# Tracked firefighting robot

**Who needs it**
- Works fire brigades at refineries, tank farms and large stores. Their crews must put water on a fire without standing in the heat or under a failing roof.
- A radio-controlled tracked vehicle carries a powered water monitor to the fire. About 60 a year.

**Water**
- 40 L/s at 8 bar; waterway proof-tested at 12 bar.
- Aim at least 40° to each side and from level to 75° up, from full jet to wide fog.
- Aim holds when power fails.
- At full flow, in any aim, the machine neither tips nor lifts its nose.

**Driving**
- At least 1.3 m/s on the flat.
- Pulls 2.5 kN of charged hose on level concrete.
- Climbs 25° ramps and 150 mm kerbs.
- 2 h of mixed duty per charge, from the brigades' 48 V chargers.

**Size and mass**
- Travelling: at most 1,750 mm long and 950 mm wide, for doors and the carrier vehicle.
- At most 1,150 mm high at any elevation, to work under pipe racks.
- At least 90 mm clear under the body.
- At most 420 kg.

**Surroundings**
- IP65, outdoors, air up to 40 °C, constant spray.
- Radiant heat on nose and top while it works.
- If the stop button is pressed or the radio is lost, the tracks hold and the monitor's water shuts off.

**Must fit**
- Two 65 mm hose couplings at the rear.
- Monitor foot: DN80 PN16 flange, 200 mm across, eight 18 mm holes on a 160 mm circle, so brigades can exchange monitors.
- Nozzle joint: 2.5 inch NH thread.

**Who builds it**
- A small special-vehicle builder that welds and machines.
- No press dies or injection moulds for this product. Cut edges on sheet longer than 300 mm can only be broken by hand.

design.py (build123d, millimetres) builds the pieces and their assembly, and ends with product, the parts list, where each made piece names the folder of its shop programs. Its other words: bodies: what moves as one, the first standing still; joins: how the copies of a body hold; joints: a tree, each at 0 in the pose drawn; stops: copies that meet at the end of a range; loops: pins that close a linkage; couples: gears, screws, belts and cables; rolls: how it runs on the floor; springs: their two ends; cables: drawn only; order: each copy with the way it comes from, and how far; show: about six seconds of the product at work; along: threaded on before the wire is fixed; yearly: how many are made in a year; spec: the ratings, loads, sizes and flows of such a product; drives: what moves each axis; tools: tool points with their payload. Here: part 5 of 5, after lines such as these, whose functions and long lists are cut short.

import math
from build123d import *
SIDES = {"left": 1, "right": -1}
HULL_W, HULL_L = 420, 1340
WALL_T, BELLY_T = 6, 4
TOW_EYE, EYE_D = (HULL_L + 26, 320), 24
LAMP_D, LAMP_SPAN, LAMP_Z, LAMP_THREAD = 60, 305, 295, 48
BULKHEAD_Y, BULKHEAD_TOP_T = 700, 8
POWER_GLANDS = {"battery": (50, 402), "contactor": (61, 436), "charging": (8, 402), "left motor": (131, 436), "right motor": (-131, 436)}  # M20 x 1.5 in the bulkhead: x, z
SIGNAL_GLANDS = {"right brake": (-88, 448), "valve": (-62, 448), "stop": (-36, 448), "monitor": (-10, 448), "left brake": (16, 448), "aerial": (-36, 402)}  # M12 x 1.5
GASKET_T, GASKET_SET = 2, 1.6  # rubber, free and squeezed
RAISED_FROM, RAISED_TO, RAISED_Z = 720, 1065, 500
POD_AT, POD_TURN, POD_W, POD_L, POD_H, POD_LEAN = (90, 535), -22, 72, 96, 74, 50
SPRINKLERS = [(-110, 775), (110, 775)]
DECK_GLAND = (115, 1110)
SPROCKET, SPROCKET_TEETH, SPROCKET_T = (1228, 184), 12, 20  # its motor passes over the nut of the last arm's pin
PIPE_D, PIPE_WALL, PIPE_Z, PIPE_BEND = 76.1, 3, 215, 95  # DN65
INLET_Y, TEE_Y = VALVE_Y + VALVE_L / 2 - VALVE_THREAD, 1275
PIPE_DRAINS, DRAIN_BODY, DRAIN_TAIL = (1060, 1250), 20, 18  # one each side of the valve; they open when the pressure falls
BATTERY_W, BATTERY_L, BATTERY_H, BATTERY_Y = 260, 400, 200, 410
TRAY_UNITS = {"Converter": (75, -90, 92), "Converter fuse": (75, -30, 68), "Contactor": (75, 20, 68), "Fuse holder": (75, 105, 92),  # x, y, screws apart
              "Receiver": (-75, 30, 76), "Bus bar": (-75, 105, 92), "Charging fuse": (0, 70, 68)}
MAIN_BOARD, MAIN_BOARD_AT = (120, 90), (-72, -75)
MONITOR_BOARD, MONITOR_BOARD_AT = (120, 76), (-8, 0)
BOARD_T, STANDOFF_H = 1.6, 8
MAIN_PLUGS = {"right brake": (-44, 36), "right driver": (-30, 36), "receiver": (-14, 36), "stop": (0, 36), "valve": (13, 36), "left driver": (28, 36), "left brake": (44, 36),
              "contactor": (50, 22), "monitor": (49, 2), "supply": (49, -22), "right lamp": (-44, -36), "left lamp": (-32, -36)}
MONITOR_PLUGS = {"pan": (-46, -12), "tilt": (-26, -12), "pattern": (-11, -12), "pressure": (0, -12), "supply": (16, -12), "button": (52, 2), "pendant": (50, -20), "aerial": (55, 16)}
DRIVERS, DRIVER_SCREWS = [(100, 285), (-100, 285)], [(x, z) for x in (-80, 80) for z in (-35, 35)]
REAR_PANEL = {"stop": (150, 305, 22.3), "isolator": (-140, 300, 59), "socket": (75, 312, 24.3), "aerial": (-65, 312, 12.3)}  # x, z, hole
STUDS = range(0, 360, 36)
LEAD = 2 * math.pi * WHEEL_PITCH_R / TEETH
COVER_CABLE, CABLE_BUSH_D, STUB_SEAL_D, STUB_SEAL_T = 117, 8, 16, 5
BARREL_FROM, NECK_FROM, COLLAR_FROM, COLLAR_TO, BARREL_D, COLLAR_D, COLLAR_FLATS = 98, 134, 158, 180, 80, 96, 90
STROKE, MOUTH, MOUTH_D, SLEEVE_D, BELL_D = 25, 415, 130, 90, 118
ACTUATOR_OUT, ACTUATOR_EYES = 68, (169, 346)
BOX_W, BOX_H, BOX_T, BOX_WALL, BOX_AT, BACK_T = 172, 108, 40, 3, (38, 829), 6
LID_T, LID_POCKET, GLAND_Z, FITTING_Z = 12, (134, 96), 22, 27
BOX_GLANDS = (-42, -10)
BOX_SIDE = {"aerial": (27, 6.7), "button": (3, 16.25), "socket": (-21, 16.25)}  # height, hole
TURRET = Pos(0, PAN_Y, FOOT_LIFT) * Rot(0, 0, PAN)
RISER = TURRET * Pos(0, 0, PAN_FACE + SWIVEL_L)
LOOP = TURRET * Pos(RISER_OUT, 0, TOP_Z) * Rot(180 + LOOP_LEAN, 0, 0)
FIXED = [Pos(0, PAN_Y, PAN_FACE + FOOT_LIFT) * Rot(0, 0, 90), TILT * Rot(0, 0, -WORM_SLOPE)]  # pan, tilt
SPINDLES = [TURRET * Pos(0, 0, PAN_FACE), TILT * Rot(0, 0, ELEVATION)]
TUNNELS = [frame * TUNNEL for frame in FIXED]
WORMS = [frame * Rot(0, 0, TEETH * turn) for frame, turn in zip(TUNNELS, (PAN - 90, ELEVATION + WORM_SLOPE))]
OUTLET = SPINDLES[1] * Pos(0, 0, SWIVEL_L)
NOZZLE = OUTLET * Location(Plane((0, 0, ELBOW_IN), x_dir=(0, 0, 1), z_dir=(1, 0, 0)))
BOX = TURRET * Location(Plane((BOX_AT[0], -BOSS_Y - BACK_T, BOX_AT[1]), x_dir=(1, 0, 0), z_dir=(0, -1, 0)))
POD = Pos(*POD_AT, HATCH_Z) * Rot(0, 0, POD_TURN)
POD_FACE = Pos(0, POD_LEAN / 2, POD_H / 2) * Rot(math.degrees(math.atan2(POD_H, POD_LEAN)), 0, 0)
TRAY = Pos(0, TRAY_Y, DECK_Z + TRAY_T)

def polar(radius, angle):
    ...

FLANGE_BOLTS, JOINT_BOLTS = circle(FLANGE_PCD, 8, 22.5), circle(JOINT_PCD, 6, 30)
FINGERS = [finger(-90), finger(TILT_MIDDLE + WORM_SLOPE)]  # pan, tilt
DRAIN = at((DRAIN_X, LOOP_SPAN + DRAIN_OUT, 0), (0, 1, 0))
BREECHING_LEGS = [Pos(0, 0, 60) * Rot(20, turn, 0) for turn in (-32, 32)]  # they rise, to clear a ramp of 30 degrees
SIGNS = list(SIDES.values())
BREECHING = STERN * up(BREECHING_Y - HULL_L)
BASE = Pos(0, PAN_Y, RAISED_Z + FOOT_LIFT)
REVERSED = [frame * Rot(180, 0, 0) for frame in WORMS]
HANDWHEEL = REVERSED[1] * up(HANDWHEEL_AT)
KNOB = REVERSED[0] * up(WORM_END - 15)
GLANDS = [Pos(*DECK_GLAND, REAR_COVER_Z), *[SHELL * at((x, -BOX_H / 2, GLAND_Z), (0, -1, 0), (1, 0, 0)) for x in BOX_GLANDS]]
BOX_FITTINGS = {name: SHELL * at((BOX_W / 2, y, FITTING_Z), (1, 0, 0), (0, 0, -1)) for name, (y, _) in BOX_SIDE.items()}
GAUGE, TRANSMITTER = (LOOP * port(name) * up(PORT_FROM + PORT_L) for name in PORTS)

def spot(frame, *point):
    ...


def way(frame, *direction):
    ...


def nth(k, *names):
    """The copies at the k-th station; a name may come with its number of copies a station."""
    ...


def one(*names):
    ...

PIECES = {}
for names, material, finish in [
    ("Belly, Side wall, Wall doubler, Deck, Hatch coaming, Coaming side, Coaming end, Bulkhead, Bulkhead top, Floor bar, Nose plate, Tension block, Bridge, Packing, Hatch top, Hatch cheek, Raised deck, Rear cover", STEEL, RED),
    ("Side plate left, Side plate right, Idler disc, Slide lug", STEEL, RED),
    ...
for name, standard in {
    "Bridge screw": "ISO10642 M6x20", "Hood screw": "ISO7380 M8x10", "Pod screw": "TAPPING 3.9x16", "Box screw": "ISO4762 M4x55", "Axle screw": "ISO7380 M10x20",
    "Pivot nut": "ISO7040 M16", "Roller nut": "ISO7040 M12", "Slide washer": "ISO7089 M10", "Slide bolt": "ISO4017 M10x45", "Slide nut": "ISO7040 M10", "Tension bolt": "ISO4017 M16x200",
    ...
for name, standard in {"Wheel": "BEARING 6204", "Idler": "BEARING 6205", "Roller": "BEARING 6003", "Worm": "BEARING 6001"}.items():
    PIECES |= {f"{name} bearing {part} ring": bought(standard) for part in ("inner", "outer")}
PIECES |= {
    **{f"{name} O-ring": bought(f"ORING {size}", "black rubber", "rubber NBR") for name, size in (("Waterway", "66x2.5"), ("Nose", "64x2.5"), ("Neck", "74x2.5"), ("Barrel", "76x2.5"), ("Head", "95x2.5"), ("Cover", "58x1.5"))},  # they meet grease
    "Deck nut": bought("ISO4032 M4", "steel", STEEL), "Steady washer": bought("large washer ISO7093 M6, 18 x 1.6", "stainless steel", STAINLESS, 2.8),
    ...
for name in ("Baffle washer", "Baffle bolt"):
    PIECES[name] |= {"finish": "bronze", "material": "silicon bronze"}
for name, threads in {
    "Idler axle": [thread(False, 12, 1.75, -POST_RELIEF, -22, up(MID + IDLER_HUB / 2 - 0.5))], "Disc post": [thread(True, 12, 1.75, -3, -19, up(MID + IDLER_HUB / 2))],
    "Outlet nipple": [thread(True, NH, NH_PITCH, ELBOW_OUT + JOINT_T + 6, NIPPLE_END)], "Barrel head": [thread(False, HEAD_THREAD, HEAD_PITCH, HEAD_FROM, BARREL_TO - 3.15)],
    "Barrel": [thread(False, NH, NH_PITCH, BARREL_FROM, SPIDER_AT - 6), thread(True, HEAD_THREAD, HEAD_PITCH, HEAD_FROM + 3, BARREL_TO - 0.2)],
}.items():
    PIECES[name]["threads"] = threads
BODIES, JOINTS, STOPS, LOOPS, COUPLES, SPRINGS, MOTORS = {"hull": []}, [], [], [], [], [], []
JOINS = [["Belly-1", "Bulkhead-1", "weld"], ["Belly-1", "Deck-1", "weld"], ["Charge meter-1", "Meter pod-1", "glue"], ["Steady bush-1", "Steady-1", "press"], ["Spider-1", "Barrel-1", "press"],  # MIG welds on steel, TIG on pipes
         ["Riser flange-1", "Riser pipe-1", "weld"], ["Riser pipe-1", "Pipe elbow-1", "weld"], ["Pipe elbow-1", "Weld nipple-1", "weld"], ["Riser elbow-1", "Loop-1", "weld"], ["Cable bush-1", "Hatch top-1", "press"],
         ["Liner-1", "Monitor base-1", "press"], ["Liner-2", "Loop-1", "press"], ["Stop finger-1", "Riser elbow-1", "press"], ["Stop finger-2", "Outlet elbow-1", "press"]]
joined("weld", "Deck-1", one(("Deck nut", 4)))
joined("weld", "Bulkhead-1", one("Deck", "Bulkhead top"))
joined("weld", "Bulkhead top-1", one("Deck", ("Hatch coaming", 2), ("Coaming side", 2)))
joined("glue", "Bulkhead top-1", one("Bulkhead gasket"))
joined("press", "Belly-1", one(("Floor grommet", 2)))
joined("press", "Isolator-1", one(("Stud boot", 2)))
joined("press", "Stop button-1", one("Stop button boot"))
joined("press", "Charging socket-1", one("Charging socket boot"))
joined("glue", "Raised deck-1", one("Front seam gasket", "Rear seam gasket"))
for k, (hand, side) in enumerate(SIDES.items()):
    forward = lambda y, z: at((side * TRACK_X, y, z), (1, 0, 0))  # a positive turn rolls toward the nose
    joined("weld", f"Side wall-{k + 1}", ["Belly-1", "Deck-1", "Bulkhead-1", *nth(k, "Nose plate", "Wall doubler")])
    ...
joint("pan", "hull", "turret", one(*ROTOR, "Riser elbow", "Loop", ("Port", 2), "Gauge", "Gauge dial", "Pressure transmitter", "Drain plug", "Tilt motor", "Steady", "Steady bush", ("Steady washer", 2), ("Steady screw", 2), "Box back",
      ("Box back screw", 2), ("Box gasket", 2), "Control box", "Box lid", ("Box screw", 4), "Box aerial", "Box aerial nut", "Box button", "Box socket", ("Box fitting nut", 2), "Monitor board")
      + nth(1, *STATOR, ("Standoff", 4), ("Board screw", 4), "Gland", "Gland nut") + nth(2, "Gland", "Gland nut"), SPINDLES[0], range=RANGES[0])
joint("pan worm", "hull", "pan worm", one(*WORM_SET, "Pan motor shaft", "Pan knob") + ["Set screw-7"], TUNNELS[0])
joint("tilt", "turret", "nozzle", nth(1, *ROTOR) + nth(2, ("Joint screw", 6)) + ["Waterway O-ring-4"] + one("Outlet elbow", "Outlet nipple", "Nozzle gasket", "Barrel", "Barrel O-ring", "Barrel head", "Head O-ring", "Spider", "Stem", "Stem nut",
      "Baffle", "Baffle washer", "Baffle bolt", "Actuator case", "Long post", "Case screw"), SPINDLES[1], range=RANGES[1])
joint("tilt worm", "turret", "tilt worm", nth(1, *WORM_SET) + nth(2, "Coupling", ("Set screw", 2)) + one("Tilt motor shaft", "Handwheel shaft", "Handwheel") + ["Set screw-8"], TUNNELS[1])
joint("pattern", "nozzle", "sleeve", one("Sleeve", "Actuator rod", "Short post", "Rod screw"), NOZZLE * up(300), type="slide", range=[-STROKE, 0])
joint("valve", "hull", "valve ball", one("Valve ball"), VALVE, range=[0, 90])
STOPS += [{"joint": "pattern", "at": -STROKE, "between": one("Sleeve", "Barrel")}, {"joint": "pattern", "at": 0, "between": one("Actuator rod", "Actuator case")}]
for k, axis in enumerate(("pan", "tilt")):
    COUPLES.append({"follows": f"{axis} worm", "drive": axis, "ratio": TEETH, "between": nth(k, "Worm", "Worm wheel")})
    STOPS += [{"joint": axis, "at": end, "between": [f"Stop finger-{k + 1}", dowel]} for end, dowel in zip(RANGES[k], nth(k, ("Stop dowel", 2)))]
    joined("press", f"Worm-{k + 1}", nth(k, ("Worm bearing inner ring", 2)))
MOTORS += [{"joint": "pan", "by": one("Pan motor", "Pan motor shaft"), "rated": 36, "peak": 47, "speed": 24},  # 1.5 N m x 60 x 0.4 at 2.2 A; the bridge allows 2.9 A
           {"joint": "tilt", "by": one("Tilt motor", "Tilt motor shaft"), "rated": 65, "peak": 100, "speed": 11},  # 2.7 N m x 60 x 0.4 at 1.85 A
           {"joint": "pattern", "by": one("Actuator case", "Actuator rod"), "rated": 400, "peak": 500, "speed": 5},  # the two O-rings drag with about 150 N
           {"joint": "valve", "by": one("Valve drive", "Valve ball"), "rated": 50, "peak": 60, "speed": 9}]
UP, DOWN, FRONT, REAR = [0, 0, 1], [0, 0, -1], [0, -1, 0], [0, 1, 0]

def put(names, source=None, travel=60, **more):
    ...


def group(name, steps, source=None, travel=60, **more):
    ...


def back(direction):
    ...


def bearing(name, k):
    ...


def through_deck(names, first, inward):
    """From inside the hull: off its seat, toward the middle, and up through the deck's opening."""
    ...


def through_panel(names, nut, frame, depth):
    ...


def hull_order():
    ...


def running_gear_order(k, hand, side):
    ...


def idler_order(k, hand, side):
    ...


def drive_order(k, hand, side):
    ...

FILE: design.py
def inside_order():
    pipework = [put("Riser flange-1"), put("Riser pipe-1", DOWN), put("Pipe elbow-1", DOWN), put("Weld nipple-1", REAR), put(one("Valve body", "Valve ball", "Valve drive"), REAR, 30),
                put("Inlet pipe-1", REAR, 30), put("Hose tee-1", UP, 15), put(one(("Drain valve", 2)), DOWN, 15), put("Back nut-1", REAR, 60)]
    tray = [put("Tray-1"), put(one(*TRAY_UNITS), UP, 10), put(one(("Unit screw", 2 * len(TRAY_UNITS))), UP, 70), put(one(("Standoff", 4)), UP, 10), put("Main board-1", UP, 10), put(one(("Board screw", 4)), UP, 10)]
    hatch = [put("Hatch top-1"), put("Hatch cheek-1", [1, 0, 0], 10), put("Hatch cheek-2", [-1, 0, 0], 10), put("Cable bush-1", UP, 10), put("Meter pod-1", UP, 10),
             put(one(("Pod screw", 2)), DOWN, 20), put("Charge meter-1", way(POD * POD_FACE), 20)]
    steps = [through_deck(nth(k, name), [[0, -70, 0]], -x) for k, (x, _) in enumerate(DRIVERS) for name in ("Motor driver", ("Driver screw", 4))]
    steps += [put(one(("Power gland", len(POWER_GLANDS)), ("Signal gland", len(SIGNAL_GLANDS))), REAR, 15)]
    steps += [through_deck(one(boot), [[0, -70, 0]], -REAR_PANEL[name][0]) for name, boot in (("isolator", ("Stud boot", 2)), ("stop", "Stop button boot"), ("socket", "Charging socket boot"))]
    steps += group("pipework", pipework, path=[[0, -120, 0], [0, 0, 260]]) + [put("Inlet gasket-1", REAR, 45), put("Back nut-2", REAR, 45), put("Breeching-1", REAR, 35)]
    steps += [through_deck(one(("Hose clip", 2)), [[0, 0, -DRAIN_TAIL]], 55), put(one(("Drain hose", 2)), DOWN)]  # the hose is pushed up through the floor and the slack clip
    steps += [put("Bridge-1", UP, 140), put(one(("Packing", 2)), UP, 30)]
    steps += [put(nth(k, ("Bridge screw", 3), ("Hood washer", 5)), [side, 0, 0], 25) for k, side in enumerate(SIGNS)]
    steps += [put("Battery-1", UP, 300), put(one(("Battery screw", 4)), UP, 280), *group("tray", tray, UP, 40), put(one(("Tray screw", 4)), UP, 30), put("Hood gasket-1", UP, 140), put("Bulkhead gasket-1", UP, 110)]
    steps += group("raised deck", [put("Raised deck-1"), put(one(("Sprinkler", 2)), UP, 25), put(one(("Sprinkler nut", 2)), DOWN, 25),
                                   put("Front seam gasket-1", FRONT, 10), put("Rear seam gasket-1", REAR, 10)], UP, 140)
    steps += group("rear cover", [put("Rear cover-1"), *through_panel("Gland-1", "Gland nut-1", GLANDS[0], 15)], UP, 140) + group("hatch", hatch, UP, 140)
    screws = one(("Hood screw", 16))
    return steps + [put(screws[:3], FRONT, 15), put(screws[3:6], REAR, 15), put(screws[6:11], [1, 0, 0], 15), put(screws[11:], [-1, 0, 0], 15)]


def nuts_on_studs(names, frame, spots, lift):
    """Each comes in from the side, under what stands over it."""
    return [put(name, path=[[lift * v for v in way(frame)], [30 * v for v in way(frame, *Vector(*spot).normalized())]]) for name, spot in zip(names, spots)]


def swivel_order(k):
    """Everything slides over the spindle's nose, onto its elbow."""
    nose, seals = back(way(SPINDLES[k])), nth(k, ("Nose O-ring", 2))
    spindle = [put(nth(k, "Spindle")), put(nth(k, "Waterway O-ring"), back(nose), 12), put(nth(k, "Neck O-ring"), nose, 80)]
    housing = [put(nth(k, "Gear housing")), put(nth(k, ("Short stud", 2), ("Stop dowel", 2)), back(nose), 20)]
    return [put(nth(k, "Stop finger"), way((RISER, OUTLET)[k] * FINGERS[k]), 20), *group(f"spindle {k + 1}", spindle, nose, 20), put(nth(k, ("Joint screw", 6)), nose, 20), put(nth(k, "Bearing cap"), nose, 80),
            put(bearing("Swivel", k), nose, 70), put(nth(k, "Wheel key"), way(SPINDLES[k], 1, 0, 0), 10), *group(f"housing {k + 1}", housing, nose, 100), put(nth(k, "Worm wheel"), nose, 60),
            put(nth(k, "Spindle nut"), nose, 40), put(seals[0], nose, 15), put(seals[1], nose, 10)]


def worm_order(k):
    out = way(TUNNELS[k])
    return [put(nth(k, "Worm"), out, 150, lead=LEAD, at=spot(TUNNELS[k], 0, 0, 0)), put(bearing("Worm", 2 * k), back(out), 45), put(bearing("Worm", 2 * k + 1), out, 45),
            put(nth(k, "End cap"), back(out), 35), put(nth(k, ("End cap screw", 4)), back(out), 15), put(nth(k, "Stub seal"), back(out), 30)]


def motor_order(k, axis):
    out, flat, tunnel = way(TUNNELS[k]), way(WORMS[k], 1, 0, 0), TUNNELS[k]
    motor = [put(one(f"{axis} motor", f"{axis} motor shaft")), put(nth(k, "Motor plate"), back(out), 30), put(nth(k, ("Motor screw", 4)), back(out), 15)]
    return [put(nth(k, "Coupling"), out, 20), put(nth(2 * k, "Set screw"), flat, 10), put(nth(k, "Lantern"), out, 55), put(nth(k, "Cover O-ring"), out, 30), *group(f"{axis.lower()} motor", motor, out, 30),
            put(nth(k, ("Lantern screw", 4)), out, 60), put(nth(2 * k + 1, "Set screw"), flat, 30), put(nth(k, "Motor cover"), out, 190), put(nth(2 * k, "Cover screw"), way(tunnel, 0, -1, 0), 13),
            put(nth(2 * k + 1, "Cover screw"), way(tunnel, 0, 1, 0), 13), put(nth(k, "Grease nipple", "Cover gland"), way(tunnel, 1, 0, 0), 10), put(nth(k, "Cover plug"), out, 10)]


def monitor_order():
    front, ahead, far, rear = way(BOX), way(NOZZLE), way(NOZZLE, 1, 0, 0), way(REVERSED[1])
    shell = [put("Control box-1"), *[step for k in (1, 2) for step in through_panel(nth(k, "Gland"), nth(k, "Gland nut"), GLANDS[k], 14)]]
    for name, nut in (("aerial", "Box aerial nut-1"), ("button", "Box fitting nut-1"), ("socket", "Box fitting nut-2")):
        shell += through_panel(f"Box {name}-1", nut, BOX_FITTINGS[name], 26)
    box = [put("Box back-1"), put(nth(1, ("Standoff", 4)), front, 10), put("Monitor board-1", front, 10), put(nth(1, ("Board screw", 4)), front, 10), put("Box gasket-1", front, 20),
           *group("box shell", shell, front, 30), put("Box gasket-2", front, 10), put("Box lid-1", front, 10), put(one(("Box screw", 4)), back(front), 60)]
    nozzle = [put("Barrel-1"), put("Barrel O-ring-1", ahead, 150), put("Sleeve-1", ahead, 200), *group("head", [put("Barrel head-1"), put("Head O-ring-1", ahead, 12)], ahead),
              *group("stem", [put("Stem-1"), put("Spider-1", back(ahead), 30), put("Stem nut-1", back(ahead), 20)], back(ahead), 290), put("Nozzle gasket-1", back(ahead), 30),
              put("Baffle-1", ahead, 45), put("Baffle washer-1", ahead, 15), put("Baffle bolt-1", ahead, 55), put(one("Long post", "Short post"), far, 10),
              put(one("Actuator case", "Actuator rod"), far, 10), put(one("Case screw", "Rod screw"), far, 40)]
    cap_nuts = lambda k: nuts_on_studs(nth(k, ("Cap nut", 10)), FIXED[k], [polar(1, a) for a in STUDS], 10)
    adapter = [put("Foot adapter-1"), put("Waterway O-ring-3", DOWN, 12)]
    base = [put("Monitor base-1"), put("Liner-1", UP, 20), put(one(("Long stud", 8)), UP, 15)]
    steps = [put(one(("Flange stud", 8)), UP, 30), *group("adapter", adapter, UP), put("Foot gasket-1", UP, 40), *group("base", base, UP, 40), *nuts_on_studs(one(("Flange nut", 8)), BASE, FLANGE_BOLTS, 17.1)]  # with its nuts off, the finished monitor lifts off whole
    steps += group("turret", [put("Riser elbow-1"), put("Loop-1", way(LOOP, 1, 0, 0), 20), *[put(f"Port-{k + 1}", way(frame), 15) for k, frame in enumerate((GAUGE, TRANSMITTER))], put("Liner-2", way(FIXED[1]), 20),
                              *swivel_order(0)], UP, 70)
    steps += [*cap_nuts(0), *worm_order(0), *motor_order(0, "Pan"), put(nth(1, ("Long stud", 8)), way(FIXED[1]), 15)]
    steps += [*group("control box", box, front, 30), put(one(("Box back screw", 2)), front, 15)]
    steps += group("outlet", [put("Outlet elbow-1"), *group("nipple", [put("Outlet nipple-1"), put("Waterway O-ring-4", back(ahead), 12)], ahead, 20), put(nth(2, ("Joint screw", 6)), ahead, 35), *swivel_order(1), *worm_order(1)], way(FIXED[1]), 70)
    steps += [*cap_nuts(1), *motor_order(1, "Tilt"), put("Coupling-3", rear, 20), put("Handwheel shaft-1", rear, 30), put(nth(2, ("Set screw", 2)), way(WORMS[1], 1, 0, 0), 10)]
    steps += [*group("steady", [put("Steady-1"), put("Steady bush-1", rear, 15)], rear, 120), put(one(("Steady washer", 2)), back(front), 10), put(one(("Steady screw", 2)), back(front), 25), put("Handwheel-1", rear, 25), put("Set screw-8", way(HANDWHEEL, 1, 0, 0), 12)]
    steps += [put("Pan knob-1", way(KNOB), 20), put("Set screw-7", way(KNOB, 1, 0, 0), 10)]
    return steps + [*group("nozzle", nozzle, ahead, 30), put(one("Gauge", "Gauge dial"), way(GAUGE), 15), put("Pressure transmitter-1", way(TRANSMITTER), 15), put("Drain plug-1", way(LOOP * DRAIN), 15)]


ORDER = hull_order()
for k, (hand, side) in enumerate(SIDES.items()):
    ORDER += idler_order(k, hand, side) + running_gear_order(k, hand, side)
for k, (hand, side) in enumerate(SIDES.items()):
    ORDER += drive_order(k, hand, side)
ORDER += inside_order() + monitor_order()


def cable(d, finish, *corners):
    """Straight runs and bends through the corners; a corner is on the hull unless it names its body first."""
    bodies, spots = zip(*[(c[0], Vector(*c[1])) if isinstance(c[0], str) else ("hull", Vector(*c)) for c in corners])
    runs = [b - a for a, b in zip(spots, spots[1:])]
    wanted = [0, *[4 * d * math.tan(math.radians(a.get_angle(b)) / 2) for a, b in zip(runs, runs[1:])], 0]
    room = [min(1, 0.98 * run.length / (a + b + 1e-6)) for run, a, b in zip(runs, wanted, wanted[1:])]
    stations = [(bodies[0], spots[0], runs[0])]
    for k in range(1, len(runs)):
        reach = wanted[k] * min(room[k - 1], room[k])
        stations += [(bodies[k], spots[k] + run.normalized() * reach * sign, run) for run, sign in ((runs[k - 1], -1), (runs[k], 1))]
    stations.append((bodies[-1], spots[-1], runs[-1]))
    return {"d": d, "finish": finish, "through": [[body, [round(v, 2) for v in point], [round(v, 4) for v in run.normalized()]] for body, point, run in stations]}


def plug(name, height):
    """Up from a socket of the main board, to that height."""
    x, y, z = spot(TRAY * Pos(*MAIN_BOARD_AT), *MAIN_PLUGS[name], STANDOFF_H + BOARD_T)
    return (x, y, z), (x, y, height)


def unit(name, x, y, z):
    """A point by a unit on the tray."""
    return tuple(spot(TRAY * Pos(*TRAY_UNITS[name][:2]), x, y, z))


def gland(name):
    """The corners before and behind a gland of the bulkhead."""
    x, z = (POWER_GLANDS | SIGNAL_GLANDS)[name]
    return (x, BULKHEAD_Y - 60, z), (x, BULKHEAD_Y + 55, z)


def on(body, frame, *points):
    return [(body, spot(frame, *point)) for point in points]


def box_plug(name):
    x, y = (a + b for a, b in zip(MONITOR_BOARD_AT, MONITOR_PLUGS[name]))
    return (x, y, STANDOFF_H + BOARD_T), (x, y, GASKET_SET + FITTING_Z + 4)


def from_box(name, gland, x, z):
    """From a socket of the monitor board out through a gland, so far off its middle."""
    x, z = BOX_GLANDS[gland] + x, GASKET_SET + GLAND_Z + z
    return on("turret", BOX, *box_plug(name), (x, -36, z), (x, -BOX_H / 2 - 26, z))


def turret(*points):
    return on("turret", TURRET, *points)


PLUS, MINUS, LEAD_BLACK, LOOM, BRAID = "red rubber", "black rubber", "black rubber", "grey rubber", "stainless steel"
DRIVER_Y, DRIVER_TOP = BULKHEAD_Y - BELLY_T - 20, DRIVERS[0][1] + 45
DECK_X, DECK_Y = DECK_GLAND
MOTOR_LEAD_Z, BRAKE_LEAD_Z = SPROCKET[1] + 50, SPROCKET[1] + 42.7
CABLES = [  # each is tied to the hull or the waterway every 200 mm; the ties are left out
    cable(9, PLUS, (70, BATTERY_Y + 180, 324), (84, 642, 324), (100, 642, 402), unit("Fuse holder", 25, 4, 27)),  # battery to fuse
    cable(9, PLUS, unit("Fuse holder", -25, 4, 27), gland("battery")[1], (-90, 840, 398), (-90, 1100, 398), (-112, 1210, 305), (-126, 1262, 300), (-126, 1296, 300)),  # fuse to isolator
    cable(9, PLUS, (-154, 1296, 300), (-154, 1250, 300), (-128, 1160, 320), (-104, 1080, 412), (-104, 835, 412), gland("contactor")[1], unit("Contactor", -14, 4, 61)),  # isolator to contactor
    cable(9, PLUS, unit("Contactor", 14, 4, 61), (89, 560, 436), (112, DRIVER_Y, 436), (112, DRIVER_Y, DRIVER_TOP)),  # contactor to the left driver
    cable(9, PLUS, *[(x, DRIVER_Y, z) for x, z in ((45, DRIVER_TOP), (45, 366), (-45, 366), (-45, DRIVER_TOP))]),  # on to the right driver
    cable(9, MINUS, (-70, BATTERY_Y + 180, 324), (-84, 642, 324), (-100, 642, 396), unit("Bus bar", -25, 4, 21)),  # battery to bus bar
    cable(9, MINUS, unit("Bus bar", 25, 4, 21), (-75, DRIVER_Y, 396), (-75, DRIVER_Y, DRIVER_TOP)),  # bus bar to the drivers
    cable(9, MINUS, unit("Bus bar", 29, 0, 22), (0, 610, 392), (75, DRIVER_Y, 382), (75, DRIVER_Y, DRIVER_TOP)),
    *[cable(12, "orange rubber", (x * 131, DRIVER_Y, DRIVER_TOP), (x * 131, DRIVER_Y, 350), (x * 131, 640, 380), *gland(f"{hand} motor"), (x * 131, 880, 285), (x * 148, 1040, 285), (x * 148, 1040, MOTOR_LEAD_Z))
      for hand, x in SIDES.items()],  # phases and Hall sensors
    cable(5, PLUS, unit("Contactor", -14, -4, 61), unit("Converter fuse", -14, 0, 61), unit("Converter fuse", -14, 0, 28)),  # through its fuse to the converter
    cable(5, PLUS, unit("Converter fuse", 14, 0, 28), unit("Converter fuse", 14, 0, 54), unit("Converter", 14, 22, 54), unit("Converter", 14, 22, 32)),
    cable(5, MINUS, unit("Bus bar", 25, -4, 21), (-46, 530, 396), (0, 505, 396), (0, 415, 396), unit("Converter", -39, 25, 21)),
    cable(7, LEAD_BLACK, *plug("supply", 432), unit("Converter", -15, -7, 57), unit("Converter", -15, -7, 32)),
    cable(8, LEAD_BLACK, (75, 1312, 312), (75, 870, 312), *gland("charging")[::-1], unit("Charging fuse", 0, 60, 40), unit("Charging fuse", -14, 4, 24)),  # charging socket to its fuse
    cable(5, PLUS, unit("Charging fuse", 18, 0, 24), (100, 550, 400), unit("Fuse holder", 25, -4, 27)),  # and on to the battery's stud
    cable(5, MINUS, unit("Charging fuse", -27, 0, 12), (-100, 550, 394), unit("Bus bar", -25, -4, 21)),
    cable(3.5, LOOM, unit("Converter", 29, -15, 32), unit("Converter", 29, -15, 68), *on("hull", POD, (0, POD_LEAN, -26), (0, POD_LEAN, 18), (0, 35, 30.2))),  # charge meter
    cable(5, LOOM, *plug("right brake", 452), *gland("right brake"), (-122, 935, 428), (-122, 935, BRAKE_LEAD_Z)),
    cable(5, LOOM, *plug("left brake", 450), *gland("left brake"), (122, 850, 440), (122, 935, 440), (122, 935, BRAKE_LEAD_Z)),
    cable(5, LOOM, *plug("right driver", 440), (-100, DRIVER_Y + 8, 440), (-100, DRIVER_Y + 8, DRIVER_TOP)),
    cable(5, LOOM, *plug("left driver", 460), (94, DRIVER_Y + 8, 460), (94, DRIVER_Y + 8, DRIVER_TOP)),
    cable(4, LOOM, *plug("receiver", 414), unit("Receiver", -11, 0, 39), unit("Receiver", -11, 0, 20)),
    cable(6, LOOM, *plug("stop", 452), *gland("stop"), (75, 870, 436), (75, 1130, 428), (128, 1230, 305), (150, 1260, 305), (150, 1293, 305)),
    cable(5, LOOM, *plug("valve", 434), *gland("valve"), (-56, 1060, 434), (-30, 1130, 424), (-30, 1130, 383)),
    cable(4, LOOM, *plug("contactor", 412), unit("Contactor", -65, -10, 37), unit("Contactor", -27, -10, 37)),
    *[cable(5, LEAD_BLACK, *plug(f"{hand} lamp", 420), (side * 110, 290, 405), (side * 110, 200, 340), (side * LAMP_SPAN / 2, 80, LAMP_Z), (side * LAMP_SPAN / 2, 32, LAMP_Z)) for hand, side in SIDES.items()],
    cable(3, LEAD_BLACK, unit("Receiver", 9, 10, 20), unit("Receiver", 9, 10, 37), *gland("aerial"), (-66, 830, 380), (-66, 1220, 380), (-65, 1250, 312), (-65, 1328, 312)),  # receiver to aerial
    cable(6, BRAID, *plug("monitor", 438), *gland("monitor"), (DECK_X, 860, 412), (DECK_X, DECK_Y, 412), (DECK_X, DECK_Y, 515), (140, 1040, 515),
          *turret((120, -10, 545), (72, 0, 610), (66, -40, 650), (28, -88.6, 700)), *from_box("supply", 1, 0, 0)[::-1]),
    cable(4, LEAD_BLACK, *from_box("pan", 0, -3, 3), *turret((-7, -91.6, 715), (-62, -50, 690), (-85, 10, 660)), (-150, 990, 620), *on("hull", TUNNELS[0], (80, 0, COVER_CABLE), (21, 0, COVER_CABLE))),
    cable(4, BRAID, *from_box("tilt", 0, 3, 3), *turret((-1, -91.6, 728), (80, -125, 735)), *on("turret", TUNNELS[1], (74, 0, 30), (74, 0, COVER_CABLE), (21, 0, COVER_CABLE))),
    cable(4, LEAD_BLACK, *from_box("pattern", 0, -3, -3), *turret((-7, -85.6, 700), (-85, -95, 670)), *on("nozzle", NOZZLE, (95, 0, 20), (105, 0, 150), (105, 0, 200), (ACTUATOR_OUT + 14, 0, 200))),
    cable(4, LEAD_BLACK, *from_box("pressure", 0, 3, -3), *turret((-1, -85.6, 712), (60, -68, 700), (80, -30, 682), (100, 15, 675), (170, 30, 678)), *on("turret", TRANSMITTER, (-40, 0, 72), (0, 0, 72), (0, 0, 48))),
    *[cable(3, LOOM, *on("turret", BOX, *box_plug(name), (BOX_W / 2 - depth - 6, BOX_SIDE[fitting][0], GASKET_SET + FITTING_Z), (BOX_W / 2 - depth, BOX_SIDE[fitting][0], GASKET_SET + FITTING_Z)))
      for name, fitting, depth in (("button", "button", 24), ("pendant", "socket", 18), ("aerial", "aerial", 12))],
    *[cable(10, BRAID, (side * 22, TEE_Y, PIPE_Z + 57), (side * 70, TEE_Y, PIPE_Z + 57), (side * 85, 1190, 300), (side * 85, 1000, 345), (side * 108, 860, 360), (x, y, 380), (x, y, RAISED_Z - 22))
      for side, (x, y) in zip((-1, 1), SPRINKLERS)],  # braided hoses, 25 bar, to the sprinklers; their swaged, screwed ends are left out
]

product = {
    "name": "Tracked firefighting robot",
    "yearly": 60,
    "pieces": PIECES,
    "bodies": BODIES,
    "joins": JOINS,
    "joints": JOINTS,
    "stops": STOPS,
    "loops": LOOPS,
    "couples": COUPLES,
    "springs": SPRINGS,
    "drives": MOTORS,
    "tools": [{"on": "Barrel-1", "at": spot(NOZZLE, 0, 0, MOUTH), "payload_kg": 2}],  # the water in the nozzle and a foam tube
    # 48 V, 60 Ah, 150 A: battery, fuse, isolator, contactor, two drivers (80 A peak each), track motors with their Hall sensors; return by the bus bar
    # 48 V, 20 A: a fuse in the converter's feed behind the isolator, and one between the charging socket and the battery
    # 24 V, 15 A: converter, main board; its switches feed the contactor's coil, both brakes and the valve (fuse 3 A) and the headlights (2 A); drivers' logic and receiver (1 A)
    # The stop button (fuse 10 A) opens the supply of coil, brakes, valve and monitor: all drives lose power, the brakes close and the water is shut off
    # 24 V, fuse 7.5 A, and CAN: main board, deck gland, monitor board; its three H-bridges drive pan, tilt and pattern, and it reads encoders and pressure; pendant and transmitter have 0.2 A each
    # Battery, tray and drivers lie ahead of the sealed bulkhead; behind it motors and valve are IP67, and boots cover the terminals of the rear panel
    # CAN: main board, both drivers, receiver; the charge meter reads the converter's input
    # The main board's tilt and motion sensor shuts the valve on slopes and at the first slip, and holds the tracks until it is shut
    # The monitor board switches off pan or tilt if its encoder stands still under current for 1 s
    "cables": CABLES,
    "order": ORDER,
    "show": [{"move": {"roll": 600, "left track": 300, "right track": 300}, "seconds": 1.5}, {"move": {"pan": 55, "tilt": -20}, "seconds": 1.5}, {"move": {"pan": -15, "tilt": 40, "pattern": -STROKE}, "seconds": 2},
             {"move": {"pan": 0, "tilt": 0, "pattern": 0, "valve": 90}, "seconds": 1}],
    "rolls": {"along": [0, -1, 0], "wheels": []},
    "spec": {
        "grams": 350000,
        "size": [1580, 860, 930], "volts": 48, "watts": 3300, "ip": 65, "run_hours": 2,
        "flows": [{"of": "water", "bar": 8, "in": spot(BREECHING * BREECHING_LEGS[0], 0, 0, 110), "out": spot(NOZZLE, 30, 0, MOUTH - 4), "open": {"valve": 0}, "shut": {"valve": 90}, "bore": 5}],
        "loads": [{"on": "Barrel-1", "newtons": 1600, "way": back(way(NOZZLE)), "at": spot(NOZZLE, 0, 0, COLLAR_TO)},  # recoil of 40 L/s at 8 bar
                  {"on": "Side wall-1", "newtons": 2500, "way": REAR, "at": [HULL_W / 2 - WALL_T / 2, *TOW_EYE]}, {"in": "Loop-1", "bar": 12}],
    },
}
